**Background**

Hotels, clinics, offices and showrooms want a reception and guide robot with a large touchscreen. It greets visitors, answers questions, shows maps and adverts, and leads people to a room. It works indoors among the public, including children, and staff without technical training look after it.

**Goals**

- Carry an upright 21.5 inch touchscreen, with its middle 900 to 1,100 mm above the floor, readable by standing and seated visitors.
- Look like a friendly figure with a head and arms. Gestures are not required.
- Lead visitors at up to 1 m/s and turn on the spot in a corridor.
- Find its way without marks on the floor, and stop for people and at the edge of stairs.
- Run for 10 hours at an average of 50 W, then charge itself.

**Constraints**

- 1,000 robots a year, as a middle-priced product.
- At most 1,650 mm high, 650 mm wide and 650 mm deep, and 60 kg.
- Level indoor floors, with door sills up to 8 mm crossed forwards.
- A push of 50 N at the screen or head must neither overturn nor damage it. Nor may a downward pull of 150 N at an elbow.
- The existing dock has two sprung contacts, 100 mm apart and 100 mm above the floor. The existing hand charger gives 29.2 V and 4 A through a 5.5 x 2.5 mm barrel plug.
- An emergency stop must cut the drive without relying on software.
- Staff must be able to roll the robot away by hand when it is switched off.
- No cables may show, and the outside must wipe clean.
- Battery and screen must be changeable on site with hand tools.

---

## What visitors and floors ask of it

A tally of the pieces comes to about 51 kg. I use 51 kg (500 N) for the loads until a robot is weighed. The centre of mass is estimated at 414 mm high and 15 mm ahead of the axle.

A 50 N push at the top of the head, 1,468 mm up, gives 73 N m. That overturning moment sizes the base. The 150 N pull at an elbow sizes the shoulder.

The screen's middle is 992 mm high and its face leans back 21 degrees. Its square line of sight passes 992 + 1,000 x tan 21° = 1,376 mm at 1 m distance, between seated and standing eyes.

## Six choices that fix the layout

| Question | Chosen | Alternative | Why it loses |
|---|---|---|---|
| Drive axle | under the base's centre | 150 mm further back | on the spot, the base's front sweeps 414 mm instead of 264 mm |
| Motor | wheel hub motor | geared motor inboard of the wheel | a 120 mm long unit inside the arm, at y = 134 mm, runs into the 140 mm wide battery and the chassis plate |
| Suspension | sprung drive wheels, unsprung swivel castors | sprung castors | 5 mm over the 384 mm castor base is 0.75°, or 130 mm of lidar height at 10 m |
| Arms | fixed | driven shoulders | each must hold 150 N x 82 mm = 12 N m for gestures nobody asked for |
| Structure | steel frame inside | load-bearing shells | the rear skirt must come off for the battery |
| Skirt | formed from sheet | injection moulded | 0.51 x 0.79 m at 30 MPa needs about 12 MN of clamping force |

## Grip from two sprung wheels

Each 140 mm hub motor sits in a swing arm that pivots 160 mm ahead of the axle and 43 mm above the floor. A spring presses the tail down with 58 N. With the motor's weight, each tyre carries about 105 N.

The low pivot makes thrust add 43/160 = 0.27 N of tyre load per newton. At a friction of 0.6, both tyres grip with 126/(1 - 0.16) = 150 N forwards and 126/(1 + 0.16) = 109 N in reverse.

The motors give 2 x 4/0.07 = 114 N rated and 343 N peak, so in short efforts grip is the limit, and no reducer is needed. The 820 degrees a second at the wheel is 1.0 m/s.

The tyre runs 44 mm outboard of the arm. In normal running this loads each pivot bush with about 105 x 44/14.6 = 316 N, or 4.4 MPa. With the whole robot leaning on one tyre it is about 21 MPa, which needs a test.

Four 50 mm castors stand at x = ±192 and y = ±80 mm. An acetal skid at each end, 4 mm off the floor, catches a tilt after about 3.5 degrees and rides up sills.

## One steel spine for screen, arms and head

Four 22 x 2 mm tubes rise from the 8 mm chassis plate through a deck to a waist plate. A 50 N side load bends each leg by 12.5 N x 447 mm/2 = 2.8 N m, about 5 MPa.

Above the waist, two 3 mm cheeks and a web form a channel. A turned spool on each cheek carries the torso shell and the arm. The elbow pull puts 150 N x 194 mm = 29 N m into its 32 mm neck, or 9 MPa.

The screen's two brackets drop 10 mm onto four grooved studs. A bar behind its lower end ties it to both forearms, so the arms cannot swing. The head stands on a steel tube, with only the 2.5 mm top of the neck cover clamped between them.

## The base ring as bumper

The ring floats on four rubber mounts. Its inner face stands about 1 mm from safety edges on the chassis rim, so a knock closes them. A separate bumper outside it would widen the base.

The lidar looks out of a slot in the ring. A depth camera under the screen looks 42 degrees down, and six sensors watch for drops. Braking with 90 N takes 51/(2 x 90) = 0.28 m from 1 m/s, or 0.32 m with the 58 kg of a wider base; with reaction time I allow 0.45 m. In reverse, or on floor the camera has not seen, it keeps to 0.3 m/s.

## Materials and processes at 1,000 a year

| Pieces | Material | Process | What it asks of the shape |
|---|---|---|---|
| Skirt, base ring | ABS, 3 mm | thermoformed, trimmed, drilled | front and rear halves; screw lands run out at the seam |
| Waist, torso, head, arm shells, side panels | ABS, 2.5 to 3.2 mm | injection moulded | split so that all but the face mask pull sideways; drafted wells |
| Screen shells | PC-ABS | injection moulded | wide holes for shrinkage |
| Face and depth windows | acrylic | injection moulded | drafted edges |
| Chassis plate | S235, 8 mm, zinc | laser cut, tapped | threads in the plate itself |
| Frames | S235, powder coated | laser cut or sawn, welded | tabs in slots locate the cheeks |
| Brackets, tray, carriers | DC01, 2 mm, zinc | laser cut, bent | bend radius equal to thickness |
| Swing arms | 6061-T6 | milled | one side profile |
| Shoulder spools, elbow pins | 6061-T6 | turned | round forms |
| Screen studs, pivot pins | stainless 303 | turned | round forms |
| Skids | acetal | cut from sheet, tapped | flat profile |

Motors, castors, battery, display, lidar, cameras, computers and servo drive are bought.

## Power, stop and wiring

The pack holds 25.6 V x 24 Ah = 614 Wh. Keeping a tenth back leaves 553 Wh, or 11 hours at 50 W. It lies low on the chassis plate.

Two brass contacts and a barrel socket sit in a rear window at the dock's height. Each inlet has its own fuse and diodes, and the cord blocks the drive.

The stop button on the upper back has two contacts, each of which drops its own drive relay without software. A second button on the back frees the wheels while it is held; it draws on the reserve.

Motor leads rise through notches in the chassis plate. The trunk follows the legs, then passes the waist plate and a grommet in the upper frame's foot, and runs up between the cheeks.

## Building it and opening it again

The order is chassis and suspension, lower frame, base ring, lidar and battery, electronics, upper frame, front skirt, screen, shells, arms, and last the rear skirt and side panels.

For the battery, the side panels pull off their rubber grommets, four screws and the release button's plug free the rear skirt, and the pack slides out behind once its fuse holder, strap and leads are freed. For the screen, two screws at the wrist bar come out, it lifts off its studs and its leads are unplugged, with arms and torso in place.

## Check against the brief

| Target | Verdict |
|---|---|
| 1,650 x 650 x 650 mm | met: about 1,470 high, 560 wide, 558 deep as drawn; 648 wide and deep with the wider base |
| 60 kg | to be weighed: 51 kg estimated as drawn, but 60 mm more chassis plate all round adds up to 62.8 kg/m² x π x (0.308² - 0.248²) m² = 6.6 kg, and 58 kg is too near the limit to trust an estimate |
| Screen's middle 900 to 1,100 mm up | met: 992 mm; reading it seated and standing, with ceiling lights in the leaning glass, to be tested |
| 1 m/s, turning on the spot | met: 1.0 m/s, and about its central axle the forearms' tips sweep a circle 0.7 m across |
| 10 h at 50 W, then charging itself | running time met by a new pack: 11 h, but just under 10 h once it has lost a tenth of its capacity, so a larger pack is needed or the buyer must agree to change it then, which is not yet settled; docking to be tested |
| 8 mm sill forwards | to be tested: about 120 N estimated for 10 mm as drawn, and 120 x 355/290 = 147 N with the wider base's weight on the castors, against 150 N of grip, which is too close, so stronger drive springs have to be worked out first |
| 50 N at screen or head and 150 N at an elbow, overturning | missed, since the estimated mass can be out by more than the 3% in hand: the head push gives 73 N m, against 500 x 0.19 = 95 N m sideways but only about 500 x 0.15 = 75 N m diagonally, over a tyre and a front castor; the elbow pull gives about 12 N m |
| 50 N and 150 N, damage | legs and spool necks met: 5 and 9 MPa, against yield points above 200 MPa; the 3 mm cheeks round the spools' four M4 screws have still to be worked out; plastic arms and screen mounting to be tested |
| Figure with head and arms | met; the arms are fixed |
| Finding its way; stopping for people and stairs | missed at the height of the screen's lower edge, where nothing looks ahead for a wheelchair's tray; the rest to be tested |
| Dock and hand charger | met: contacts 100 mm apart and 100 mm up; matching socket |
| Stop without software | met by the button on the back: its two contacts each drop one of two relays in series |
| Rolling by hand when off | missed with a dead pack, when the wheels drag; met only while the release button is held and the pack has charge. A sprung hand switch must open the shorted motor leads itself instead of through relays, at the cost of thicker leads to the back; its contacts and its place there have still to be worked out |
| No visible cables, wipeable outside | cables missed at the dock window, where the charge leads show through the 17 mm above the contacts; a cover there has still to be drawn. Wiping met by painted or solid plastic surfaces; clinics' disinfectants on paint and acrylic to be tested |
| Service on site | met with hand tools; time to be tested |
| Middle price | not costed |

These weak spots remain, and I accept only those for which no change is named:

- A sideways push of about 95/1.134 = 84 N at the shoulder overturns it, and a diagonal one of about 75/1.134 = 66 N. A wider base would cure that and cost room in corridors. Against the head push the diagonal margin is only 75/73 = 1.03, so tyres and castors must move outward by about 60 mm, nearly all that the 650 mm allow. With the larger chassis plate's weight, about 565 x 0.20 = 113 N m then hold diagonally, the weakest way, or 1.5 times the push. The layout of chassis, suspension and ring at that width has still to be worked out, and where to save weight. The model that follows has neither this nor the front stop button, the level camera, the hand switch for the wheels and the cover at the dock window, and all five hold up its release.
- A push from behind, well below that, already rocks it onto a skid. How far castors further out cure that, with stronger drive springs working against them, must be calculated before release.
- There is no holding brake, so it creeps on a ramp when off.
- In reverse it manages only about a 5 mm mat.
- The screen's lower edge stands about 24 mm ahead of the base, 737 mm up. Whoever installs the robot therefore enters table tops in its map. A moved table or a wheelchair's tray is not there, so a second depth camera must look level ahead from just below that edge and stop the robot; it costs a window and a navigation computer with a third USB port. Its mount has still to be worked out, as power button, speaker and their carrier take up the room behind the skirt there.
- The stop button cannot be reached easily from the front. A second one must go there, its contacts in series with the first one's, even if children will sometimes press it. Its place has still to be worked out: from eyes 1,600 mm up and 0.6 m ahead of the screen's lower edge, the screen hides the skirt above about 565 mm.

design.py (build123d, millimetres) builds the pieces and their assembly, and ends with product, the parts list, where each made piece names the folder of its shop programs. Its other words: bodies: what moves as one, the first standing still; joins: how the copies of a body hold; joints: a tree, each at 0 in the pose drawn; flexible: thin and springy; stops: copies that meet at the end of a range; rolls: how it runs on the floor; springs: their two ends; order: each copy with the way it comes from, and how far; show: about six seconds of the product at work; along: threaded on before the wire is fixed; yearly: how many are made in a year; spec: the ratings, loads, sizes and flows of such a product; turn: leaves its place by turning; drives: what moves each axis; harnesses: wires and cables with their ends, holds and runs, cut to length. Part 1 of 5:

FILE: design.py
"""Reception and guide robot with a 21.5 inch chest screen. It faces -X; its left side is -Y."""

import functools
import math
from bisect import bisect

from build123d import *


# ---------------------------------------------------------------- Skin
# A row is one section: station, low edge, widest place, high edge, centre across, half width,
# fullness (per cent beyond an ellipse at the corners) and lean (rise of the section toward its high edge).
BODY = [
    (100, -261, 0, 262, 0, 262, 0, 0), (200, -237, 0, 236, 0, 237, 0, 0), (300, -216, 0, 208, 0, 215, 0, 0),
    (400, -198, 0, 181, 0, 196, 0, 0), (500, -181, -1, 154, 0, 179, 0, 0.03), (600, -165, -2.5, 128, 0, 162, 0, 0.1),
    (700, -153, -5.5, 106, 0, 145, 0, 0.24), (800, -144, -11.5, 83, 0, 125, 0, 0.44), (880, -136, -16, 58, 0, 104, 0, 0.6),
    (935, -130, -16, 40, 0, 89, 0, 0.66), (985, -129, -20, 40, 0, 88, 1, 0.66), (1035, -138, -18, 70, 0, 108, 4, 0.6),
    (1095, -140, -14, 108, 0, 128, 6, 0.52), (1150, -128, -4, 130, 0, 134, 6, 0.46), (1190, -110, 2, 122, 0, 121, 6, 0.43),
    (1222, -92, 0, 101, 0, 96, 6, 0.42)]
NECK = [(1216, -1, 55, 111, 0, 56, 0, 0.42), (1228, 9, 57, 106, 0, 48, 0, 0.39), (1246, 16, 59, 102, 0, 42, 0, 0.28),
        (1274, 21, 60, 99, 0, 39, 0, 0.12), (1312, 23, 60, 97, 0, 37, 0, 0)]
HEAD = [(-36, 1309, 1385, 1459, 0, 70, 10, 0), (-28, 1299, 1385, 1463, 0, 77, 10, 0), (-10, 1290, 1385, 1466, 0, 85, 9, 0),
        (25, 1286, 1385, 1468, 0, 92, 8, 0), (70, 1290, 1386, 1464, 0, 94, 7, 0), (115, 1298, 1387, 1458, 0, 94, 6, 0),
        (162, 1310, 1390, 1452, 0, 93, 5, 0)]
FACE = [(-52, 1317, 1385, 1452, 0, 62, 10, 0), (-36, 1311, 1385, 1458, 0, 68, 10, 0)]
UPPER_ARM = [(882, -116, -80, -44, -261, 18, 5, 0), (930, -107, -67, -28, -256, 20, 5, 0), (985, -93, -47, 2, -245, 24, 5, 0),
             (1065, -68, -16, 36, -224, 28, 5, 0), (1130, -40, 8, 55, -198, 29, 5, 0), (1186, -18, 26, 68, -165, 26, 5, 0)]
FOREARM = [(-34, -42, 0, 38, -205, 17, 5, 0), (40, -47, 0, 56, -202, 20, 5, 0), (120, -52, 0, 58, -198, 22, 5, 0),
           (200, -50, -4, 42, -192, 20, 5, 0), (272, -33, -8, 17, -184, 16, 5, 0)]

# Outlines seen from the side, as (x, z)
PANEL_BORDER = [(0, 784), (-42, 769), (-72, 728), (-94, 652), (-116, 540), (-136, 416), (-148, 320), (-143, 258), (-111, 226),
                (-50, 221), (10, 221), (68, 223), (98, 243), (102, 290), (85, 400), (66, 520), (52, 660), (36, 755)]
PANEL = [(-2, 763), (-39, 750), (-65, 714), (-86, 649), (-108, 539), (-128, 416), (-140, 320), (-136, 264), (-108, 236),
         (-50, 231), (10, 230), (64, 232), (90, 249), (93, 292), (76, 401), (57, 521), (43, 651), (29, 736)]
LAPEL = [(-135, 862), (-104, 922), (-93, 975), (-94, 1040), (-80, 1100), (-43, 1140), (15, 1172), (100, 1198), (170, 1210)]
HEAD_SEAM = [(-14, 1480), (-17, 1420), (-17, 1385), (-5, 1361), (5, 1344), (8, 1320), (4, 1275)]
UPPER_OVAL = [(-4, 1133), (-30, 1116), (-59, 1055), (-83, 980), (-95, 926), (-83, 906), (-58, 926), (-22, 985), (6, 1055), (13, 1110)]
FORE_OVAL = [(-25, -2), (-13, 22), (40, 44), (100, 46), (142, 28), (153, -2), (136, -30), (90, -39), (35, -36), (-13, -25)]  # along, across

WALL = 2.5  # moulded shells
BIG_WALL = 3  # formed shells, torso, collar and screen
DRAFT = 0.7  # of trimmed edges
BASE_PROFILE = [(264, 31), (262.5, 60), (253.5, 131)]  # radius, height
BASE_LOW, BASE_TOP = BASE_PROFILE[0][1], BASE_PROFILE[-1][1]
SLOT_FLOOR, BASE_EDGE = 104, 5
RING_GAP = 0.2  # the base ring parts in line with the skirt, so that its halves slide off
SPLICE, SPLICE_Y, SPLICE_PITCH, RING_TONGUE_Z = (76, 14), 232, 20, 92  # a strip under the ring's top joins its halves at each side
RING_DOT_D, RING_DOT_TURNS = 3, (144, 216)  # small holes beside the outer slits
SLOT_WALL = [(-96, 200), (-14, 275)]  # the back of the lidar slot, from the middle outward
BASE_OPENING = [(-70, 192), (-42, 224), (48, 224), (205, 100)]
SLIT_Z, SLIT_HIGH, SLIT_TURNS = 48, 5, (135, 180, 225)
SLIT_CUTTER, SLIT_R = 40, 277  # a slit is the bite of a disc cutter at this radius
DOCK_WINDOW, DOCK_WINDOW_Z = (152, 44), 101  # in the back of the base ring
SKIRT_LOW, SKIRT_TOP, SKIRT_GAP = BASE_TOP + 3, 925, 0.3
SKIRT_SCREWS = [(30, 270), (15, 714)]  # distance from the seam and height
SKIRT_HOLE, SKIRT_TAB = 8, 20  # an M4 screw has 2 mm of play each way for the welded frame
REST_TURNS, REST_LONG = (48, 132, 228, 312), 24  # each half of the skirt stands on the deck by two rests
REST_SECTION = [(0, 0), (8, -1.6), (8, 22), (5, 22), (-3, 6), (-3, 3)]  # from its toe, out to the skin and up along it
DEPTH_Z, DEPTH_WINDOW, DEPTH_OPENING = 758, (130, 46), (92, 36)  # dark window under the screen, and the cut-out behind it
LAND_DEEP, LAND_HIGH, LAND_LONG, LAND_RAMP, LAND_DRAFT = 4, 24, 120, 25, 2  # flats formed into the skirt for screws and grommets
TONGUES, TONGUE_HIGH = [(-1, 160), (1, 205)], 36  # on the front or rear half, and at what height
TONGUE_SECTION = [(-10, 0), (-10, -3), (22, -3), (22, -1.4), (10, 0)]
PEGS, PEG_D, PEG_LONG, PEG_HOLE = [(-26, 340), (26, 340), (-20, 640), (20, 640)], 8.6, 14, 14
SONAR_Z, SONAR_WINDOW, SONAR_PITCH, SONAR_D = 468, (57, 23), 26, 16
SPEAKER_Z, GRILLE_RINGS, GRILLE_STEP, GRILLE_HOLE = 585, 6, 9, 2
BUTTON_Z, RELEASE_Z, BUTTON_HOLE = 712, 850, 16.2  # power button in front, brake release behind
VENT_Z, VENT_RINGS, VENT_HOLE = 350, 3, 6
PANEL_LIFT, BORDER_PROUD, BORDER_LIP = 1, 5.8, 3
WAIST_LIFT, TORSO_LIFT, LAPEL_STEP = 0.9, 3.8, 4  # each shell laps over the one below
WAIST_LOW, WAIST_TOP, TORSO_LOW, TORSO_TOP = 880, 1020, 985, 1216  # stations
BODY_GAP, HEAD_GAP = 0.6, 0.4  # between left and right halves
KEY_T, KEY_DEEP, KEY_NOSE, KEY_ROOT, KEY_PLAY, KEY_LEAD = 1.4, 5, 6, 70, 0.15, 1.2  # ribs that reach across those seams
WAIST_KEYS, TORSO_KEYS, LAPEL_KEYS, HEAD_KEYS = (960, 1025), (1085, 1182), (1235,), (120, 55, 18, -50)  # heights, and degrees round the ear
WAIST_SCREWS = [(-40, 977), (0, 1002)]
BACK_SCREW = (52, 1100)
COLLAR_LEAN, COLLAR_SCREW_Y = 0.42, 41
NECK_X, NECK_TOP = 60, NECK[-1][0]
EAR, EAR_D, EAR_FLOOR, EAR_PCD, EAR_TURNS = (63, 1384), 58, 80, 42, (10, 170, 270)
MAGNET_D, MAGNET_T, EAR_NOTCH = 10, 2, 4
EAR_RING_LONG, EAR_RING_WALL = 10, 2
FACE_TIP, FACE_CROWN, FACE_EDGE, FACE_WALL, FACE_TRIM = -49, 330, 4, 2, 0.5
EYE_Z, EYE_Y, MOUTH_Z = 1410, 26, 1348
SHOULDER, SHOULDER_SEAT, SHOULDER_END = (10, 1134), 126, 146  # axis
ARM_WALL, SHOULDER_FLOOR = 3.2, 4  # the inner half of the upper arm bears a visitor's pull
ELBOW, FOREARM_DROP = (-72, 912), 35
ELBOW_D, ELBOW_IN, ELBOW_OUT = 18, 223, 235.5  # the pin, and its two ends from the middle plane
WRIST_BAR, WRIST_HALF, WRIST_V = 12, 168, -200
UPPER_SCREWS = [(-62, 955), (-37, 1020), (-12, 1082)]
FORE_SCREWS = [(45, 2), (128, 2)]

# ---------------------------------------------------------------- Screen: u across, v up, depth behind its face
SCREEN_AT, SCREEN_TILT = (-190, 0, 992), 21
SCREEN_W, SCREEN_H, SCREEN_R = 316, 546, 16
WINDOW_W, WINDOW_H = 274, 486
BEZEL_FACE, BEZEL_DEEP, EDGE_DEEP, SCREEN_DEEP, BACK_SLOPE = 3.5, 13, 23, 44, 40
CAMERA_V = 259
BEZEL_SCREWS = [(u, v) for u in (-140, -60, 60, 140) for v in (-259, 259)]
BEZEL_HOLE = 3.7  # in the housing, wide for the shrinkage of both mouldings
HOUSING_SCREWS = [(u, v) for u in (-85, 85) for v in (-20, 200)]
WRIST_SCREWS = [(-85, WRIST_V), (85, WRIST_V)]
MIC_PITCH, MIC_COUNT, MIC_PORT = 26, 4, 2
DISPLAY = (292, 496, 12)  # 21.5 inch module
VESA = 100  # VESA MIS-D 100, M4
CARRIER_DEEP, CARRIER = 22, (200, 440)
WEDGE_LOW, WEDGE_TOP, WEDGE_DEEP = 30, 195, 96
WEDGE_SCREW_V, WEDGE_BOLT_V, WEDGE_BOLT_DEEP = (VESA / 2, 175), (70, 175), 82
STUD_D, STUD_NECK, STUD_BORE, STUD_LONG, STUD_GROOVE, HOOK_DROP = 15, 9, 5.2, 8, 3.5, 10  # the screen hangs on four grooved studs

# ---------------------------------------------------------------- Chassis
SHEET, PLATE = 2, 3  # the two thicknesses of bent and welded pieces
CLEAR = {3: 3.4, 4: 4.5, 5: 5.5, 6: 6.6, 8: 9}  # ISO 273 clearance holes
PITCH = {3: 0.5, 4: 0.7, 5: 0.8, 6: 1, 8: 1.25}  # ISO 261 coarse threads
NUT_HOLE = {3: 4.2, 4: 5.4, 5: 6.4, 6: 8.7}  # for self-clinching nuts and standoffs
PILOT = 2.3  # for 2.9 mm tapping screws
CHASSIS_R, CHASSIS_LOW, CHASSIS_TOP = 248, 70, 78
# The castors stand as far ahead and behind as their swing allows; sideways the robot stands on its tyres.
CASTORS = [(x, y) for x in (-192, 192) for y in (-80, 80)]
# A skid at each end catches a tilt after 3.5 degrees. Its nose rides up a 10 mm sill and leaves the castors 4 mm to climb.
SKID_OUTLINE = [(192, CHASSIS_LOW), (166, 22), (166, 11), (186, 4), (238, 4), (258, 11), (258, 22), (248, 34), (248, CHASSIS_LOW)]  # x, z
SKID_W, SKID_SCREW_X = 20, (211, 240)
WHEEL_D, WHEEL_W, WHEEL_Y = 140, 46, 190  # 5.5 inch hub motor
AXLE_Z, AXLE_D, AXLE_FLAT, AXLE_END = WHEEL_D / 2, 14, 6, 128
ARM_Y, ARM_W, ARM_TAP, ARM_EYE = 146, 23.6, (15, 19), 10
CLAMP_PITCH, CAP_LONG, CAP_W, CAP_T = 30, 44, 20, 12
LEAD_NOTCH, LEAD_NOTCH_Y = (30, 40), 95  # the motor leads rise clear of the chassis plate as the arms swing
# The long arm trails a low pivot, so that thrust and braking change the tyre's load by only 0.27 N a newton.
PIVOT_X, PIVOT_Z, PIVOT_D, BUSH_D = -160, 43, 8, 10
FORK_SIDE, FORK_HIGH, FORK_LONG, FORK_PITCH = 32, 38, 40, 22
FORK_IN = FORK_SIDE - 2 * PLATE
SPRING_X, TAIL_LOW, TAIL_TOP = 45, PIVOT_Z - ARM_EYE, 44
SPRING_D, SPRING_WIRE, SPRING_COILS, SPRING_FREE, SPRING_FITTED = 22, 1.8, 6, 53, CHASSIS_LOW - TAIL_TOP  # 58 N; with the motor's weight 105 N on the tyre at rest
GUIDE_D, GUIDE_LONG, GUIDE_NECK, GUIDE_HEAD = 8, 55, (4.6, 2.6), (13, 5.5, 4)  # ISO 7379 shoulder screw
GUIDE_SLOT, GUIDE_SLOT_X = (12.5, 9.5), 45.8
BUFFER, BUMP_STOP = (7.7, 22, 6), (7.7, 16, SPRING_FITTED)  # bore, diameter, height; the bump stop bears as soon as the robot leans
SKID_TAP, SPOOL_TAP, WRIST_TAP = (19, 23), (10, 14), (12, 16)  # depths of thread and hole
SWING_DOWN, SWING_UP = 3.6, 1.5  # at the wheel 10 mm down, and 4 mm up into the bump stop
BATTERY, BATTERY_X = (180, 140, 140), 80
STRAP_W, STRAP_FOOT, ANGLE_X, ANGLE_LONG = 40, 18, 65, 50
STRAP_TONGUE, PACK_STOP_W = (12, 24), 80
PAD, PAD_GAP, PAD_PITCH, PACK_PLAY = (30, 30, 6), 4, 142, 2  # foam squeezed between pack and strap
FUSE_X, FUSE_PITCH = 110, 44
LIDAR_X, LIDAR_Z, LIDAR_D, LIDAR_H, LIDAR_PITCH = -198, 93, 76, 40, 36  # it is unscrewed from under the chassis and lifted out with its posts
RING_LIDAR_HOLE, CEILING_R = LIDAR_D + 12, 244  # the base ring and the slot's ceiling on it give 5 mm in a bump
DROP_BODY, DROP_R, DROP_PITCH, DROP_LEAD_R, DROP_LEAD_HOLE = (56, 22, 13), 236, 14, 204, 15  # the castors' wheels swing under them
DROP_TURNS, DROP_WINDOW_R = (122, 168, 192, 238, 12, -12), 247  # ahead of each tyre and front castor, behind each rear castor
EDGE_HIGH, EDGE_TURN = 8.5, 68  # safety edges on the rim of the chassis plate, each side of straight ahead and astern
BLOCK_X, BLOCK, BLOCK_TOWER, BLOCK_SCREW_Y = 234, (16, 156, 16), (66, 48), 72
CONTACT, CONTACT_Y, CONTACT_PITCH, CONTACT_LUG_X = (40, 30, 12), 50, 16, -14
SOCKET_Z, SOCKET_HOLE, SOCKET_POCKET, SOCKET_WALL = 91, 12.2, 22, 6
REAR_SONAR_Z, REAR_SONAR_WAY, REAR_SONAR_TAP, RECEIVER_Y, RECEIVER_THREAD = 113, 16, 9, 22, (8, 1)
EARTH_SCREW = (186, 106)
RING_POSTS = [(-78, -150), (-78, 150), (150, -168), (150, 168)]
BOBBIN_D, BOBBIN_HIGH, BOBBIN_PLATE, BOBBIN_STUD, BOBBIN_BUSH = 15, 15, 1.5, 10, (6.2, 5)  # rubber mounts under the base ring

# ---------------------------------------------------------------- Frames and electrics
LEG_D, LEG_WALL, FOOT_T, FOOT_W, FOOT_REACH, DRIVER_HOLE = 22, 2, 6, 36, 30, 15
FRONT_LEG, REAR_LEG = ((-48, 98), (-78, 62)), ((120, 98), (42, 62))  # foot and top
DECK_Z, DECK_R, WAIST_Z = 290, 192, 740  # undersides
DECK_TOP, WAIST_PLATE_TOP = DECK_Z + PLATE, WAIST_Z + PLATE
DECK_LOBES, LOBE_W, LOBE_GAP = (0, 48, 132, 180, 228, 312), 50, 3  # they back the skirt against a knee
DECK_WAYS, WAY_D = [(-105, -118), (-105, 118), (125, -112), (125, 112), (-53, 0)], 30  # cable holes
FRAME_BOLTS = [(x, y) for x in (-50, 12) for y in (-56, 56)]
CHEEK_Y = 36  # outer faces
CHEEK_FOOT, CHEEK_TAB = (-75, 35), 40
CHEEK_BACK = [(35, 860), (22, 930), (22, 1020), (66, 1085)]
CHEEK_FRONT = [(-58, 1165), (-122, 1000), (-80, 900)]
CHEEK_TOP = (-104, 26)  # along the collar from the neck
CHEEK_WINDOWS = [(-20, 805, 60), (-26, 890, 60), (-28, 1055, 64), (52, 1195, 40)]  # x, z, diameter
WEB_X, WEB_HIGH = 18, 264
NECK_TUBE, NECK_FLANGE_D, NECK_PCD = (30, 2), 60, 46
SPOOL_D, SPOOL_PCD, ARM_PCD, SPOOL_END_D, SPOOL_PILOT = 56, 44, 20, 32, 12
STOP_AT, STOP_DIP = (105, 0, 1152), 25
DRIVE, DRIVE_X = (97, 150, 31), -121
COMPUTER, COMPUTER_Y = (110, 72, 38), -140
TRAY_X, TRAY, TRAY_Z = 62, (200, 128), DECK_TOP + 15
TRAY_POSTS = [(x, y) for x in (-28, 136) for y in (-56, 56)]
BOARD, BOARD_X, BOARD_HOLES, BOARD_T, BOARD_R, BOARD_LIFT = (150, 140), 54, (140, 110), 1.6, 3, 8
CARRIER_TILT, FRONT_CARRIER_X, CARRIER_SCREWS = 8, -125, [(-108, -24), (-108, 24)]
DEPTH_CAMERA, DEPTH_AT, DEPTH_DIP, DEPTH_HOLES = (60, 18, 12), (-124, 0, 780), 42, 22  # it sees the floor from 0.35 to 2 m ahead of the castors
DEPTH_BRACKET_X, DEPTH_BRACKET_W = -94, 34
DRIVE_HOLES, COMPUTER_HOLES, SONAR_HOLES = (60, 140), (122, 40), 56
ANDROID, ANDROID_V, ANDROID_HOLES = (62, 110), 112, (52, 100)
FACE_BOARD, FACE_BOARD_AT, FACE_HOLES = (104, 104), (-27, 0, 1383), (92, 92)
HEAD_PLATE_X, HEAD_WING_Y = -18, 47
MASK_SCREWS = [(y, z) for y in (-58, 58) for z in (1365, 1405)]

UP = (Align.CENTER, Align.CENTER, Align.MIN)
DOWN = (Align.CENTER, Align.CENTER, Align.MAX)
ONWARD = (Align.MIN, Align.CENTER)
SIDES = (-1, 1)  # left, right


def sin(degrees):
    return math.sin(math.radians(degrees))


def cos(degrees):
    return math.cos(math.radians(degrees))


def tan(degrees):
    return math.tan(math.radians(degrees))


SCREEN = Plane(SCREEN_AT, x_dir=(0, -1, 0), z_dir=(-cos(SCREEN_TILT), 0, sin(SCREEN_TILT)))
COLLAR = Plane((NECK_X, 0, TORSO_TOP + COLLAR_LEAN * NECK_X), x_dir=(1, 0, COLLAR_LEAN), z_dir=(-COLLAR_LEAN, 0, 1))
ALONG_HEAD = Plane((0, 0, 0), x_dir=(0, 0, 1), z_dir=(1, 0, 0))
ALONG_FOREARM = Plane((ELBOW[0], 0, ELBOW[1]), x_dir=(-sin(FOREARM_DROP), 0, cos(FOREARM_DROP)), z_dir=(-cos(FOREARM_DROP), 0, -sin(FOREARM_DROP)))
STOP = Plane(STOP_AT, x_dir=(0, 1, 0), z_dir=(cos(STOP_DIP), 0, -sin(STOP_DIP)))
BACK = Plane(SCREEN.offset(-CARRIER_DEEP).origin, x_dir=(0, 1, 0), z_dir=-SCREEN.z_dir)
FRONT = Plane((FRONT_CARRIER_X, 0, WAIST_PLATE_TOP - SHEET), x_dir=(sin(CARRIER_TILT), 0, cos(CARRIER_TILT)), z_dir=(-cos(CARRIER_TILT), 0, sin(CARRIER_TILT))).offset(SHEET)
DEPTH = Plane(DEPTH_AT, x_dir=(0, -1, 0), z_dir=(-cos(DEPTH_DIP), 0, -sin(DEPTH_DIP)))
# rows, depth of the dome at each end, frame
SKINS = {"body": (BODY, (0, 0), Plane.XY), "neck": (NECK, (0, 0), Plane.XY), "head": (HEAD, (0, 88), ALONG_HEAD),
         "face": (FACE, (0, 0), ALONG_HEAD), "upper arm": (UPPER_ARM, (32, 38), Plane.XY), "forearm": (FOREARM, (34, 36), ALONG_FOREARM)}
SKIRT_SPAN, PANEL_SPAN, TORSO_SPAN = (100, 1035), (100, 880), (800, 1222)


# ================================================================ Lofted skins
def row_at(rows, s):
    """The row at station s, on smooth curves through the given rows."""
    k = min(max(bisect([r[0] for r in rows], s) - 1, 0), len(rows) - 2)

    def rate(i):
        a, b = rows[max(i - 1, 0)], rows[min(i + 1, len(rows) - 1)]
        return [(v - u) / (b[0] - a[0]) for u, v in zip(a, b)]

    h = rows[k + 1][0] - rows[k][0]
    t = (s - rows[k][0]) / h
    return [(1 + 2 * t) * (1 - t) ** 2 * a + t * (1 - t) ** 2 * h * p + t * t * (3 - 2 * t) * b + t * t * (t - 1) * h * q
            for a, b, p, q in zip(rows[k], rows[k + 1], rate(k), rate(k + 1))]


def doming(name, s):
    """How far the domes at the ends have drawn the section in: 1 outside them, 0 at the tip."""
    rows, domes, _ = SKINS[name]
    return math.prod(math.sqrt(1 - (1 - left / depth) ** 2) for depth, left in zip(domes, (s - rows[0][0], rows[-1][0] - s)) if depth and left < depth)


def spot(name, s, turn):
    """The point of a skin at station s, so many degrees round from its high edge."""
    _, low, widest, high, centre, half, full, lean = row_at(SKINS[name][0], s)
    size = (1 + full / 100 * sin(2 * turn) ** 2) * doming(name, s)
    c = size * cos(turn)
    u = widest + (high - low) / 2 * c + ((high + low) / 2 - widest) * c * c
    return Vector(u, centre + half * size * sin(turn), s + lean * u)


def section(name, s, grow, arc):
    """A flat outline of the skin, grown square to its surface. An arc short of a full turn is closed by its chord."""
    closed = arc[1] - arc[0] == 360
    count = round((arc[1] - arc[0]) / 15)
    turns = [arc[0] + (arc[1] - arc[0]) * k / count for k in range(count + (not closed))]
    axis = Vector(-row_at(SKINS[name][0], s)[7], 0, 1).normalized()

    def normal(t):
        return (spot(name, s, t + 0.5) - spot(name, s, t - 0.5)).cross(spot(name, s + 0.002, t) - spot(name, s - 0.002, t)).normalized()

    shift = (sum(normal(t).dot(axis) for t in range(0, 360, 45)) / 8) ** 3 * (1 - doming(name, s) ** 4)
    points = []
    for t in turns:
        n = normal(t)
        flat = n - axis * n.dot(axis)
        points.append(spot(name, s, t) + (axis * shift + flat * ((1 - shift * n.dot(axis)) / flat.dot(flat))) * grow)
    curve = Edge.make_spline(points, periodic=closed, parameters=list(range(count + 1)))
    return SKINS[name][2] * Wire([curve] if closed else [curve, Edge.make_line(points[-1], points[0])])


@functools.cache
def hull(name, grow=0, arc=(0, 360), span=None):
    """A skin as a solid, or the part of it within an arc and a span of stations."""
    rows, domes, _ = SKINS[name]
    first, last = span or (rows[0][0], rows[-1][0])
    if any(domes):  # sections crowd toward a dome's tip
        a, b, steps = 4 if domes[0] else 25, 176 if domes[1] else 155, 20
        low, high = -1 if domes[0] else -cos(a), 1 if domes[1] else -cos(b)
        stations = [first + (last - first) * (-cos(a + (b - a) * k / steps) - low) / (high - low) for k in range(steps + 1)]
    else:
        stations = [r[0] for r in rows if first <= r[0] <= last]
        while len(stations) < 15:
            stations = sorted(stations + [(a + b) / 2 for a, b in zip(stations, stations[1:])])
    return Solid.make_loft([section(name, s, grow, arc) for s in stations])


def skirt_hull(grow, front):
    margin = 15 - grow
    return hull("body", grow, (180 * front - 90 - margin, 180 * front + 90 + margin), SKIRT_SPAN)


@functools.cache
def on_skirt(start, way):
    """Where a line from inside leaves the skirt, and the outward normal there."""
    found = skirt_hull(0, start[0] + way[0] < 0).find_intersection_points(Axis(start, way))
    return max(found, key=lambda hit: hit[0].dot(Vector(way)))


def skirt_face(z, end=-1):
    """A plane that touches the middle of the skirt's front (-1) or back (1) at that height."""
    point, normal = on_skirt((0, 0, z), (end, 0, 0))
    return Plane(point, x_dir=(0, end, 0), z_dir=(normal.X, 0, normal.Z))


def skirt_screws(ends=(-1, 1), levels=SKIRT_SCREWS):
    """The seats of the skirt's screws on their lands, with the outward normals."""
    found = [on_skirt((end * x, 0, z), (0, side, 0)) for end in ends for x, z in levels for side in SIDES]
    return [(point - normal * LAND_DEEP, normal) for point, normal in found]


def peg_seats():
    """The seats of the panels' grommets, on lands that are square to the pegs but for their draft."""
    return [(on_skirt((x, 0, z), (0, side, 0))[0] - Vector(0, side * LAND_DEEP), Vector(math.copysign(sin(LAND_DRAFT), x), side * cos(LAND_DRAFT)))
            for side in SIDES for x, z in PEGS]


def tongue_seats():
    """Where the tongues are bonded inside the skirt, with +X toward the other half and +Y outward."""
    seats = []
    for end, z in TONGUES:
        for side in SIDES:
            point, normal = on_skirt((end * TONGUE_SECTION[-1][0], 0, z), (0, side, 0))
            onward = Vector(0, 0, end * side).cross(normal)
            seats.append(Plane(point - normal * (BIG_WALL + 0.2), x_dir=onward, z_dir=onward.cross(normal)))
    return seats


def ring_tongue_seats():
    """The same tongues, bonded inside the rear half of the base ring."""
    _, (r1, z1), (r2, z2) = BASE_PROFILE
    slope = (r1 - r2) / (z2 - z1)
    r = r1 - slope * (RING_TONGUE_Z - z1) - BIG_WALL - 0.25
    seats = []
    for side in SIDES:
        out = Vector(TONGUE_SECTION[-1][0], side * r).normalized()
        onward = Vector(0, 0, side).cross(out)
        seats.append(Plane(out * r + Vector(0, 0, RING_TONGUE_Z), x_dir=onward, z_dir=onward.cross(out + Vector(0, 0, slope))))
    return seats


def rest_seats():
    """Where the rests are bonded inside the skirt, in a jig that measures from the hem: +X outward and +Y up along the skin."""
    seats = []
    for turn in REST_TURNS:
        point, normal = on_skirt((0, 0, DECK_TOP), (cos(turn), sin(turn), 0))
        flat = Vector(normal.X, normal.Y)
        toe = point - flat * ((BIG_WALL + 0.35 + REST_SECTION[1][0]) / flat.dot(flat))
        seats.append(Plane(toe, x_dir=normal, z_dir=normal.cross(Vector(0, 0, 1))))
    return seats


def inset(points, by):
    """A closed run of points moved inward."""
    pairs = list(zip(points, points[1:] + points[:1]))
    sense = math.copysign(1, sum(a[0] * b[1] - a[1] * b[0] for a, b in pairs))
    normals = [Vector(a[1] - b[1], b[0] - a[0]).normalized() * sense for a, b in pairs]
    moves = [(m + n) * (by / (1 + m.dot(n))) for m, n in zip(normals[-1:] + normals, normals)]
    return [(p[0] + m.X, p[1] + m.Y) for p, m in zip(points, moves)]


def side_cut(curve=(), corners=(), near=0, far=-300, draft=DRAFT, grow=0):
    """An outline seen from the side (a smooth curve, then corners), drawn out along Y and narrowing by its draft."""
    wires = []
    for y in (near, far):
        points = [(x, y, z) for x, z in inset([*curve, *corners], abs(y - near) * tan(draft) - grow)]
        smooth, sharp = points[:len(curve)], points[len(curve):]
        steps = [math.dist(a, b) for a, b in zip(curve, [*curve[1:], *curve[:not corners]])]
        edges = [Edge.make_spline(smooth, periodic=not corners, parameters=[sum(steps[:k]) for k in range(len(steps) + 1)])] if curve else []
        if corners:
            edges += Wire.make_polygon(smooth[-1:] + sharp + smooth[:1], close=not curve).edges()
        wires.append(Wire(edges))
    return Solid.make_loft(wires, ruled=True)


def seam(station, *xs):
    """Points on the leaning section of the body at that station, seen from the side."""
    lean = COLLAR_LEAN if station == TORSO_TOP else row_at(BODY, station)[7]
    return [(x, station + lean * x) for x in xs]


def post(at, way, d, length, draft=0):
    """A round bar from a point, widening by its draft."""
    plane = Plane(at, z_dir=way)
    return Solid.make_cone(d / 2, d / 2 + length * tan(draft), length, plane) if draft else Solid.make_cylinder(d / 2, length, plane)


def across(xz, start, end, d, draft=0):
    """A round bar along Y."""
    return post((xz[0], start, xz[1]), (0, end - start, 0), d, abs(end - start), draft)


def circle_of(centre, pcd, count, first=90):
    return [(centre[0] + pcd / 2 * cos(first + 360 * k / count), centre[1] + pcd / 2 * sin(first + 360 * k / count)) for k in range(count)]


def polar(radius, turn, z):
    return radius * cos(turn), radius * sin(turn), z


def corners_of(centre, pitch):
    return [(centre[0] + i * pitch[0] / 2, centre[1] + j * pitch[1] / 2) for i in SIDES for j in SIDES]


def rosette(z, rings):
    """Holes in rings round a centre hole, as (y, z)."""
    return [(0, z)] + [p for k in range(1, rings + 1) for p in circle_of((0, z), 2 * k * GRILLE_STEP, 6 * k)]


def both_sides(points):
    """Half an outline, completed across the X axis."""
    return [*points, *[(x, -y) for x, y in reversed(points)]][::-1]


def on_forearm(along, aside):
    point = ALONG_FOREARM.from_local_coords((aside, 0, along))
    return point.X, point.Z


def on_screen(u, v, deep):
    return SCREEN.from_local_coords((u, v, -deep))


def side_view(point):
    return point.X, point.Z


# ================================================================ Sheet metal
def fold(at, heading, width, thick, angle=90, on=Plane.XY):
    """A bend of inner radius one thickness at the edge of a sheet (up if positive), and the plane of the flange beyond it."""
    edge = Plane(on.location * Location(at, heading))
    hinge = Axis(edge.from_local_coords((0, 0, 2 * thick if angle > 0 else -thick)), edge.y_dir * -math.copysign(1, angle))
    end = Face(edge * Wire.make_polygon([(0, -width / 2, 0), (0, width / 2, 0), (0, width / 2, thick), (0, -width / 2, thick)]))
    about = Axis((0, 0, 0), hinge.direction)
    origin = hinge.position + (edge.origin - hinge.position).rotate(about, abs(angle))
    return Solid.revolve(end, abs(angle), hinge), Plane(origin, x_dir=edge.x_dir.rotate(about, abs(angle)), z_dir=edge.z_dir.rotate(about, abs(angle)))


def mirrored(make, *sizes):
    """The right-hand twin of a left-hand piece."""
    with BuildPart() as twin:
        add(make(*sizes).mirror(Plane.XZ))
    return twin.part


# ================================================================ Base and skirt
def base_drum(top, inward, below):
    (r0, z0), (r1, z1), (r2, z2) = BASE_PROFILE
    rim = (r1 - inward + (top - inward - z1) * (r2 - r1) / (z2 - z1), top - inward)
    with BuildPart() as drum:
        with BuildSketch(Plane.XZ) as profile:
            Polygon((0, z0 - below), (r0 - inward + below * (r0 - r1) / (z1 - z0), z0 - below), (r1 - inward, z1), rim, (0, rim[1]), align=None)
            fillet(profile.vertices().sort_by_distance((r1, z1))[0], 150 - inward)
        revolve(axis=Axis.Z)
    return drum.part


def base_body(inward=0, below=0):
    """The base ring as a solid, with the floor of the lidar slot sunk into its front."""
    outline = both_sides([*SLOT_WALL, (-300, SLOT_WALL[-1][1])])
    with BuildPart() as body:
        add(base_drum(BASE_TOP, inward, below))
        for z in (SLOT_FLOOR - 15, BASE_TOP + 1):
            with BuildSketch(Plane.XY.offset(z)):
                Polygon(*inset(outline, -inward - (z - SLOT_FLOOR) * tan(4))[::-1], align=None)
        loft(ruled=True, mode=Mode.SUBTRACT)
        fillet(body.edges().group_by(Axis.Z)[-1], BASE_EDGE + 0.3 - inward)
        with BuildPart() as floor:
            add(base_drum(SLOT_FLOOR, inward, below))
            fillet(floor.edges().group_by(Axis.Z)[-1], BASE_EDGE - inward)
    return body.part


def base_opening():
    with BuildSketch() as opening:
        Polygon(*both_sides(BASE_OPENING), align=None)
        fillet(opening.vertices(), 12)
    return opening.sketch


def ring_half(end):
    """The base ring is the bumper: it floats on rubber mounts, and a knock presses it onto a safety edge."""
    opening = base_opening()
    with BuildPart() as half:
        add(base_body())
        add(base_body(BIG_WALL, 5), mode=Mode.SUBTRACT)
        with BuildSketch(Plane.XY.offset(BASE_TOP)):
            add(opening)
            with Locations(*RING_POSTS, *SPLICE_SCREWS):
                Circle(CLEAR[4] / 2)
        extrude(amount=-BIG_WALL, mode=Mode.SUBTRACT)
        split(bisect_by=Plane((end * RING_GAP, 0, 0), z_dir=(end, 0, 0)), keep=Keep.TOP)
    return half.part


SPLICE_SCREWS = [(k * SPLICE_PITCH / 2, side * SPLICE_Y) for k in (-3, -1, 1, 3) for side in SIDES]
# point outside, way in, diameter, depth
RING_DOTS = [(polar(BASE_PROFILE[0][0], turn, SLIT_Z), polar(-1, turn, 0), RING_DOT_D, 7) for turn in RING_DOT_TURNS]


def make_base_ring():
    """The front half. With the lidar and its two screws out, it slides forward from under the skirt."""
    with BuildPart() as ring:
        add(ring_half(-1))
        with Locations((LIDAR_X, 0, SLOT_FLOOR)):
            Hole(RING_LIDAR_HOLE / 2, BIG_WALL)
        with Locations((0, 0, SLIT_Z)), PolarLocations(SLIT_R, len(SLIT_TURNS), SLIT_TURNS[0], SLIT_TURNS[-1] - SLIT_TURNS[0], endpoint=True):
            Cylinder(SLIT_CUTTER / 2, SLIT_HIGH, mode=Mode.SUBTRACT)
        add([post(*hole) for hole in RING_DOTS], mode=Mode.SUBTRACT)
    return ring.part


def dock_window():
    with BuildSketch() as window:
        RectangleRounded(*DOCK_WINDOW, 6)
    return window.sketch


def make_base_ring_rear():
    window = dock_window()
    with BuildPart() as ring:
        add(ring_half(1))
        extrude(Plane((0, 0, DOCK_WINDOW_Z), x_dir=(0, 1, 0), z_dir=(1, 0, 0)) * window, amount=300, mode=Mode.SUBTRACT)
    return ring.part


def make_ring_splice():
    with BuildPart() as splice:
        with BuildSketch():
            RectangleRounded(*SPLICE, 4)
            with GridLocations(SPLICE_PITCH, 0, 4, 1):
                Circle(4 / 2, mode=Mode.SUBTRACT)
        extrude(amount=PLATE)
    return splice.part


def skirt_holes(front):
    """Drilled holes of a skirt half, as (point outside, way in, diameter, depth)."""
    end = -1 if front else 1
    holes = [(point + normal, -normal, PEG_HOLE, 10) for point, normal in peg_seats() if point.X * end > 0]
    holes += [(point + normal, -normal, SKIRT_HOLE, 8) for point, normal in skirt_screws((end,))]
    button = skirt_face(BUTTON_Z if front else RELEASE_Z, end)
    holes.append((button.from_local_coords((0, 0, 2)), -button.z_dir, BUTTON_HOLE, 11))
    if not front:
        x = on_skirt((0, 0, VENT_Z), (1, 0, 0))[0].X + 10
        return holes + [((x, y, z), (-1, 0, 0), VENT_HOLE, 26) for y, z in rosette(VENT_Z, VENT_RINGS)]
    grille = skirt_face(SPEAKER_Z)
    holes += [(grille.from_local_coords((u, v, 2 - u * u / 320)), -grille.z_dir, GRILLE_HOLE, 8) for u, v in rosette(0, GRILLE_RINGS)]
    return holes + [(sonar_face().from_local_coords((side * SONAR_PITCH / 2, 0, 2)), -sonar_face().z_dir, SONAR_D + 3, 14) for side in SIDES]


def skirt_form(front, inward):
    """Half of the skirt as a solid, with its lands sunk in."""
    end = -1 if front else 1
    half, rise = LAND_HIGH / 2 + inward * tan(LAND_RAMP / 2), 4 * LAND_DEEP
    mouth = half + rise / tan(LAND_RAMP)
    seats = [seat for seat in skirt_screws() + peg_seats() if seat[0].X * end > 0]
    with BuildPart() as form:
        add(skirt_hull(-inward, front))
        with BuildSketch(*[Plane(point - normal * inward, x_dir=normal, z_dir=normal.cross(Vector(0, 0, 1))).offset(-LAND_LONG / 2) for point, normal in seats]):
            Polygon((0, -half), (rise, -mouth), (rise, mouth), (0, half), align=None)
        extrude(amount=LAND_LONG, mode=Mode.SUBTRACT)
    return form.part


def skirt_half(front):
    with BuildPart() as half:
        add(skirt_form(front, 0))
        with Locations(((-1 if front else 1) * (150 + SKIRT_GAP), 0, SKIRT_LOW)):
            Box(300, 600, SKIRT_TOP - SKIRT_LOW, align=UP, mode=Mode.INTERSECT)
        add(skirt_form(front, BIG_WALL), mode=Mode.SUBTRACT)
        add([post(*hole) for hole in skirt_holes(front)], mode=Mode.SUBTRACT)
    return half.part


def depth_opening():
    with BuildSketch() as opening:
        RectangleRounded(*DEPTH_OPENING, 6)
    return opening.sketch


def make_skirt_front():
    opening = depth_opening()
    with BuildPart() as half:
        add(skirt_half(True))
        extrude(Plane((0, 0, DEPTH_Z), x_dir=(0, -1, 0), z_dir=(-1, 0, 0)) * opening, amount=160, mode=Mode.SUBTRACT)
    return half.part


def make_skirt_rear():
    return skirt_half(False)


def make_skirt_tongue():
    """Bonded inside one half at the seam; its bevel slides behind the other half and keeps the hem flush."""
    with BuildPart() as tongue:
        with BuildSketch():
            Polygon(*TONGUE_SECTION, align=None)
        extrude(amount=TONGUE_HIGH / 2, both=True)
    return tongue.part


def make_skirt_rest():
    """Its sole stands on a lobe of the deck and sets the hem's height; the bevel leads it on."""
    with BuildPart() as rest:
        with BuildSketch():
            Polygon(*REST_SECTION, align=None)
        extrude(amount=REST_LONG / 2, both=True)
    return rest.part


def flank(grow):
    return hull("body", grow, (190, 350), PANEL_SPAN)


@functools.cache
def make_side_panel_left():
    """Covers the seam of the skirt and its screws; four hollow pegs push into rubber grommets in the skirt."""
    with BuildPart() as panel:
        add(flank(PANEL_LIFT + WALL))
        add(side_cut(PANEL, near=-100, grow=BORDER_LIP), mode=Mode.INTERSECT)
        tips = [on_skirt((x, 0, z), (0, -1, 0))[0].Y + PEG_LONG for x, z in PEGS]
        with BuildPart(mode=Mode.SUBTRACT):
            add(flank(PANEL_LIFT))
            for (x, z), tip in zip(PEGS, tips):
                with BuildSketch(Plane((x, tip, z), x_dir=(1, 0, 0), z_dir=(0, 0, -1))):
                    r = PEG_D / 2
                    Polygon((r - 1.6, 0), (r - 0.8, 0), (r - 0.1, 2), (r + 0.12, PEG_LONG + 6), (r - 1.9, PEG_LONG + 6), align=None)
                revolve(axis=Axis((x, 0, z), (0, 1, 0)), mode=Mode.SUBTRACT)
    return panel.part


@functools.cache
def make_panel_border_left():
    """The dark frame round a side panel; its lip laps over the panel's edge."""
    with BuildPart() as border:
        add(flank(BORDER_PROUD))
        add(side_cut(PANEL_BORDER, near=-100), mode=Mode.INTERSECT)
        add(flank(PANEL_LIFT), mode=Mode.SUBTRACT)
        with BuildPart(mode=Mode.SUBTRACT):
            add(flank(PANEL_LIFT + WALL + 0.1))
            add(side_cut(PANEL, near=-100, grow=BORDER_LIP + 0.2), mode=Mode.INTERSECT)
        add(side_cut(PANEL, near=-100, draft=-DRAFT, grow=-2.5), mode=Mode.SUBTRACT)
    return border.part


def make_sensor_bezel():
    to_face = sonar_face().location.inverse()
    with BuildPart() as bezel:
        with BuildSketch(Plane.XY.offset(-6)):
            SlotOverall(*SONAR_WINDOW)
        extrude(amount=10, taper=2)
        add(to_face * skirt_hull(2, True), mode=Mode.INTERSECT)
        add(to_face * skirt_hull(0.15, True), mode=Mode.SUBTRACT)
        with GridLocations(SONAR_PITCH, 0, 2, 1):
            Cone(SONAR_D / 2, SONAR_D / 2 + 0.8, 12, mode=Mode.SUBTRACT)
    return bezel.part


def make_depth_window():
    """Black acrylic that passes infrared, bonded over the cut-out."""
    to_face = skirt_face(DEPTH_Z).location.inverse()
    with BuildPart() as window:
        with BuildSketch(Plane.XY.offset(-24)):
            SlotOverall(*DEPTH_WINDOW)
        extrude(amount=30, taper=1)
        add(to_face * skirt_hull(2, True), mode=Mode.INTERSECT)
        add(to_face * skirt_hull(0.15, True), mode=Mode.SUBTRACT)
    return window.part


# ================================================================ Waist, torso and neck
def trunk(grow):
    return hull("body", grow, (172 - grow, 368 + grow), TORSO_SPAN)


def key_bar(plane, *ends):
    """A drafted rib through two sections, each (station along the plane's normal, outer edge)."""
    wires = []
    for station, outer in ends:
        half, inner = KEY_T / 2 - station * tan(DRAFT), station * tan(DRAFT) - KEY_DEEP
        wires.append(plane.offset(station) * Wire.make_polygon([(outer, -half), (outer, half), (inner, half), (inner, -half)]))
    return Solid.make_loft(wires, ruled=True)


def keyed(half, skin, inside, gap, rays, side):
    """A shell drawn as the left one, with the ribs of the left or right side where the rays meet its seam. A rib's nose reaches
    under the other half's wall, beside that half's rib, so that the halves neither step nor slide."""
    ribs, noses = [], []
    for k, (start, way) in enumerate(rays):
        point, normal = max(skin(inside).find_intersection_points(Axis(start, way)), key=lambda hit: hit[0].dot(Vector(way)))
        on_seam = Plane((point.X, -gap / 2, point.Z), x_dir=(normal.X, 0, normal.Z), z_dir=(0, 1, 0))
        plane = Plane(on_seam.location * Location((0, side * (-1) ** k * (KEY_T + KEY_PLAY) / 2, 0)))
        ribs.append(key_bar(plane, (-KEY_ROOT, 2), (0, 2)))
        noses.append(key_bar(plane, (0, -KEY_PLAY), (KEY_NOSE, -KEY_LEAD)))
    with BuildPart() as shell:
        add(ribs)
        add(skin(inside + 1), mode=Mode.INTERSECT)
        add([half, *noses])
    return shell.part


def up_the_back(heights):
    return [((0, 0, z), (1, 0, 0)) for z in heights]


@functools.cache
def waist_half():
    with BuildPart() as waist:
        add(trunk(WAIST_LIFT + WALL))
        add(side_cut(corners=seam(WAIST_LOW, -200, 150) + seam(WAIST_TOP, 150, -200), near=-BODY_GAP / 2), mode=Mode.INTERSECT)
        with BuildPart(mode=Mode.SUBTRACT):
            add(trunk(WAIST_LIFT))
            add([across(at, -CHEEK_Y, -130, 13, 1) for at in WAIST_SCREWS], mode=Mode.SUBTRACT)
        add([across(at, -CHEEK_Y - WALL, -130, 9, 1) for at in WAIST_SCREWS], mode=Mode.SUBTRACT)  # screw wells
        add([across(at, 0, -50, CLEAR[4]) for at in WAIST_SCREWS], mode=Mode.SUBTRACT)
    return waist.part


def waist_shell(side):
    return keyed(waist_half(), trunk, WAIST_LIFT, BODY_GAP, up_the_back(WAIST_KEYS), side)


def make_waist_left():
    return waist_shell(-1)


def torso_body(inward):
    """The left half of the torso as a solid, with its raised lapel."""
    grow = TORSO_LIFT + BIG_WALL - inward
    with BuildPart() as body:
        add(trunk(grow + LAPEL_STEP))
        add(side_cut(LAPEL, [(170, 1400), (-260, 1400), (-260, 862)], near=3, grow=-inward), mode=Mode.INTERSECT)
        split(bisect_by=COLLAR.offset(2), keep=Keep.BOTTOM)
        add(trunk(grow))
    return body.part


@functools.cache
def torso_half():
    with BuildPart() as torso:
        add(torso_body(0))
        add(side_cut(corners=seam(TORSO_LOW, -220, 200) + seam(TORSO_TOP, 200, -220), near=-BODY_GAP / 2, grow=-0.1), mode=Mode.INTERSECT)
        behind_screen = [side_view(on_screen(0, v, deep)) for v, deep in ((-300, SCREEN_DEEP + 1), (-300, 500), (500, 500), (500, SCREEN_DEEP + 1))]
        add(side_cut(corners=behind_screen, near=10), mode=Mode.INTERSECT)
        with BuildPart(mode=Mode.SUBTRACT):
            add(torso_body(BIG_WALL))
            add([across(SHOULDER, -SHOULDER_SEAT, -170, SPOOL_D + 3, 1), across(BACK_SCREW, -CHEEK_Y, -170, 13, 1)], mode=Mode.SUBTRACT)
        add(across(SHOULDER, -SHOULDER_SEAT - WALL, -170, SPOOL_D - 2, 1), mode=Mode.SUBTRACT)  # socket for the arm's root
        add(across(BACK_SCREW, -CHEEK_Y - WALL, -170, 9, 1), mode=Mode.SUBTRACT)
        holes = [across(at, -120, -135, CLEAR[4]) for at in circle_of(SHOULDER, SPOOL_PCD, 4, 45)]
        add([*holes, across(SHOULDER, -120, -135, SPOOL_END_D + 0.4), across(BACK_SCREW, -30, -45, CLEAR[4])], mode=Mode.SUBTRACT)
        with Locations(STOP):
            Cylinder(16, 60, mode=Mode.SUBTRACT)  # stop button
    return torso.part


def torso_shell(side):
    below = keyed(torso_half(), trunk, TORSO_LIFT, BODY_GAP, up_the_back(TORSO_KEYS), side)
    return keyed(below, trunk, TORSO_LIFT + LAPEL_STEP, BODY_GAP, up_the_back(LAPEL_KEYS), side)


def make_torso_left():
    return torso_shell(-1)


def make_collar():
    with BuildPart() as collar:
        rim = [COLLAR.to_local_coords(spot("body", TORSO_TOP, turn)) for turn in range(0, 360, 15)]
        for lift, grow in ((0, 13), (BIG_WALL, 11)):
            with BuildSketch(Plane.XY.offset(lift)):
                add(Face(Wire([Edge.make_spline(inset([(p.X, p.Y) for p in rim], -grow), periodic=True, parameters=list(range(len(rim) + 1)))])))
        loft(ruled=True)
        split(bisect_by=Plane(COLLAR.location.inverse() * SCREEN.offset(-SCREEN_DEEP - 1).location), keep=Keep.BOTTOM)
        Hole(NECK_FLANGE_D / 2 + 4)
        with GridLocations(0, 2 * COLLAR_SCREW_Y, 1, 2):
            Hole(CLEAR[4] / 2)
    return collar.part


def make_neck_sleeve():
    with BuildPart() as sleeve:
        add(hull("neck"))
        split(bisect_by=COLLAR.offset(BIG_WALL + 0.2), keep=Keep.TOP)
        with BuildPart(mode=Mode.SUBTRACT):
            add(hull("neck", -WALL))
            split(bisect_by=Plane.XY.offset(NECK_TOP - WALL), keep=Keep.BOTTOM)
        with Locations((NECK_X, 0, NECK_TOP)):
            Hole(NECK_TUBE[0] / 2 - NECK_TUBE[1], 5)
            with PolarLocations(NECK_PCD / 2, 4, 45):
                Hole(CLEAR[4] / 2, 5)
    return sleeve.part


# ================================================================ Head
EAR_SCREWS = [at for turn in EAR_TURNS for at in circle_of(EAR, EAR_PCD, 1, turn)]


def skull(grow):
    return hull("head", grow, (-90, 270))


@functools.cache
def head_half():
    """Half of the skull."""
    well = 2 * MAGNET_T - EAR_FLOOR
    with BuildPart() as head:
        add(skull(0))
        add(side_cut(HEAD_SEAM, [(200, 1275), (200, 1480)], near=-HEAD_GAP / 2, far=-110), mode=Mode.INTERSECT)
        with BuildPart(mode=Mode.SUBTRACT):
            add(skull(-WALL))
            add(across(EAR, -EAR_FLOOR + WALL, -110, EAR_D + 2 * WALL, 1), mode=Mode.SUBTRACT)
            add([across(at, -HEAD_WING_Y, -EAR_FLOOR, 11.5, 1) for at in EAR_SCREWS], mode=Mode.SUBTRACT)
            add(across(EAR, well + WALL, -EAR_FLOOR, MAGNET_D + 2 * WALL, 1), mode=Mode.SUBTRACT)
        add(across(EAR, -EAR_FLOOR, -110, EAR_D + 0.2, 1), mode=Mode.SUBTRACT)
        add([across(at, -HEAD_WING_Y - WALL, -90, 7.5, 1) for at in EAR_SCREWS] + [across(EAR, well, -90, MAGNET_D + 0.3, 1)], mode=Mode.SUBTRACT)
        add([across(at, -40, -60, CLEAR[3]) for at in EAR_SCREWS], mode=Mode.SUBTRACT)
        with Locations(Location((NECK_X, 0, NECK_TOP + 5), 90)):
            Cylinder(40, 50, align=DOWN, mode=Mode.SUBTRACT)
    return head.part


def head_shell(side):
    rays = [((EAR[0], 0, EAR[1]), (cos(turn), 0, sin(turn))) for turn in HEAD_KEYS]
    return keyed(head_half(), skull, -WALL, HEAD_GAP, rays, side)


def make_head_left():
    return head_shell(-1)

def make_head_mask():
    """The front of the head. Its floor has openings for eyes and mouth and carries the face board."""
    floor = HEAD[0][0] + WALL
    with BuildPart() as mask:
        add(hull("head"))
        add(side_cut(HEAD_SEAM, [(200, 1275), (200, 1480)], near=110, far=-110, draft=0, grow=0.2), mode=Mode.SUBTRACT)
        with BuildPart(mode=Mode.SUBTRACT):
            add(hull("head", -WALL))
            split(bisect_by=Plane.YZ.offset(floor), keep=Keep.TOP)
        for places, top in ((corners_of(FACE_BOARD_AT[1:], FACE_HOLES), FACE_BOARD_AT[0]), (MASK_SCREWS, HEAD_PLATE_X)):
            with BuildSketch(Plane.YZ.offset(floor)):
                with Locations(*places):
                    Circle(3.1)
            extrude(amount=top - floor, taper=1)
            with Locations(Plane.YZ.offset(top)), Locations(*places):
                Cone(PILOT / 2 - 0.1, PILOT / 2 + 0.07, top - floor + 1, align=DOWN, mode=Mode.SUBTRACT)
        with BuildSketch(Plane.YZ.offset(floor)):
            with Locations((-EYE_Y, EYE_Z), (EYE_Y, EYE_Z), (0, MOUTH_Z)):
                RectangleRounded(46, 24, 8)
        extrude(amount=-WALL, mode=Mode.SUBTRACT)
    return mask.part


def face_dome(inward=0):
    with BuildPart() as dome:
        loft([Face(section("face", row[0], -inward, (0, 360))) for row in FACE], ruled=True)
        with Locations((FACE_TIP + FACE_CROWN, 0, FACE[0][2])):
            Sphere(FACE_CROWN - inward, mode=Mode.INTERSECT)
        fillet(dome.faces().filter_by(GeomType.SPHERE).edges(), FACE_EDGE - inward)
    return dome.part


def make_face_window():
    outside, inside = face_dome(), face_dome(FACE_WALL)
    with BuildPart() as window:
        add(outside)
        extrude(Face(section("face", FACE[-1][0], -FACE_TRIM, (0, 360))), amount=20, both=True, mode=Mode.INTERSECT)  # a short land at the rim takes the gate
        add(inside, mode=Mode.SUBTRACT)
    return window.part


def make_ear_ring():
    with BuildPart() as ring:
        Cylinder(EAR_D / 2, EAR_RING_LONG, align=UP)
        Hole(EAR_D / 2 - EAR_RING_WALL)
    return ring.part


def make_ear_disc():
    """A magnet holds it; a pick in the notch at its lowest point lifts it off the skull's screws."""
    r = EAR_D / 2 - EAR_RING_WALL - 0.2
    with BuildPart() as disc:
        Cylinder(r, 3, align=UP)
        with Locations((r, 0)):
            Box(EAR_NOTCH, EAR_NOTCH, 3, align=UP, mode=Mode.SUBTRACT)
    return disc.part


# ================================================================ Arms
def arm_screws(name):
    """Where the halves of an arm shell are screwed together: the place seen from the side, and the y at which they meet."""
    places = [(at, at[1]) for at in UPPER_SCREWS] if name == "upper arm" else [(on_forearm(*at), at[0]) for at in FORE_SCREWS]
    return [(at, round(sum(row_at(SKINS[name][0], s)[4:6])) - 13) for at, s in places]


def oval_of(name):
    return UPPER_OVAL if name == "upper arm" else [on_forearm(*at) for at in FORE_OVAL]


def inner_half(name, pads, wall=WALL):
    """The half toward the body, with screw bosses and hollow pads (place, y of the face, y of the root, diameter, floor)."""
    with BuildPart() as half:
        add(hull(name, 0, (0, 180)))
        add([across(at, face, root, d, 2) for at, face, root, d, _ in pads])
        with BuildPart(mode=Mode.SUBTRACT):
            add(hull(name, -wall, (-90, 270)))
            add([across(at, face - floor, root - 1, d - 2 * wall, 2) for at, face, root, d, floor in pads])
            add([across(at, y, y + 25, 6, 1) for at, y in arm_screws(name)], mode=Mode.SUBTRACT)
        add([across(at, y + 9.5, y, PILOT - 0.1, 0.6) for at, y in arm_screws(name)], mode=Mode.SUBTRACT)
    return half.part


def outer_half(name, pads=()):
    """The half that shows, with a recess for the oval cover and screw wells under it."""
    with BuildPart() as half:
        add(hull(name, 0, (180, 360)))
        with BuildPart(mode=Mode.SUBTRACT):
            add(side_cut(oval_of(name), near=-190, draft=0))
            add(hull(name, 3, (182, 358)), mode=Mode.INTERSECT)
            add(hull(name, -0.8, (90, 450)), mode=Mode.SUBTRACT)
        for at, face, root, d, _ in pads:
            add(across(at, face, root, d, 2))
        with BuildPart(mode=Mode.SUBTRACT):
            add(hull(name, -WALL, (90, 450)))
            for at, face, root, d, floor in pads:
                add(across(at, face + floor, root + 1, d - 2 * WALL, 2))
            add([across(at, y + 1, y - 60, 11, 1) for at, y in arm_screws(name)], mode=Mode.SUBTRACT)
        add([across(at, y + 1, y - 18, 11, 1) for at, y in arm_screws(name)])  # the wells reach into the other half
        add([across(at, y - WALL, y - 60, 7, 1) for at, y in arm_screws(name)], mode=Mode.SUBTRACT)
        add([across(at, y, y + 2, 6.3, 20) for at, y in arm_screws(name)], mode=Mode.SUBTRACT)  # the other half's boss centres here
        add([across(at, y + 1, y - 5, 3.2) for at, y in arm_screws(name)], mode=Mode.SUBTRACT)
    return half.part


def oval_cover(name):
    with BuildPart() as cover:
        add(hull(name, 1, (182, 358)))
        add(side_cut(oval_of(name), near=-190, draft=0, grow=-0.25), mode=Mode.INTERSECT)
        add(hull(name, -0.7, (90, 450)), mode=Mode.SUBTRACT)
    return cover.part


@functools.cache
def make_upper_arm_inner_left():
    with BuildPart() as half:
        add(inner_half("upper arm", [(SHOULDER, -SHOULDER_END, -186, 48, SHOULDER_FLOOR), (ELBOW, 1 - ELBOW_OUT, -252, ELBOW_D + 5, WALL + 1)], ARM_WALL))
        add(across(ELBOW, -ELBOW_OUT, 2 - ELBOW_OUT, ELBOW_D + 0.2, 10), mode=Mode.SUBTRACT)
        holes = [across(at, -140, -152, CLEAR[4]) for at in circle_of(SHOULDER, ARM_PCD, 4, 45)]
        add([*holes, across(ELBOW, -230, -242, CLEAR[5])], mode=Mode.SUBTRACT)
    return half.part


@functools.cache
def make_upper_arm_outer_left():
    return outer_half("upper arm")


@functools.cache
def make_upper_arm_cover_left():
    return oval_cover("upper arm")


@functools.cache
def make_forearm_inner_left():
    wrist = side_view(on_screen(0, WRIST_V, SCREEN_DEEP + WRIST_BAR / 2))
    with BuildPart() as half:
        add(inner_half("forearm", [(wrist, -WRIST_HALF, -187, 19, WALL)]))
        add(across(wrist, -160, -174, CLEAR[5]), mode=Mode.SUBTRACT)
    return half.part


@functools.cache
def make_forearm_outer_left():
    with BuildPart() as half:
        add(outer_half("forearm", [(ELBOW, -ELBOW_IN - 1, -210, ELBOW_D + 5, WALL + 1)]))
        add(across(ELBOW, -ELBOW_IN, -ELBOW_IN - 2, ELBOW_D + 0.2, 10), mode=Mode.SUBTRACT)
        add(across(ELBOW, -215, -230, CLEAR[5]), mode=Mode.SUBTRACT)
    return half.part


@functools.cache
def make_forearm_cover_left():
    with BuildPart() as cover:
        add(oval_cover("forearm"))
        add(across(ELBOW, -205, -235, ELBOW_D + 5.5, 2), mode=Mode.SUBTRACT)
    return cover.part


# ================================================================ Screen housing, drawn face up with its face at z = 0
def screen_body(steps):
    """A solid through rounded rectangles, each (depth, set in from the outline)."""
    with BuildPart() as body:
        for deep, inward in steps:
            with BuildSketch(Plane.XY.offset(-deep)):
                RectangleRounded(SCREEN_W - 2 * inward, SCREEN_H - 2 * inward, max(SCREEN_R - inward, 10))
        loft(ruled=True)
    return body.part
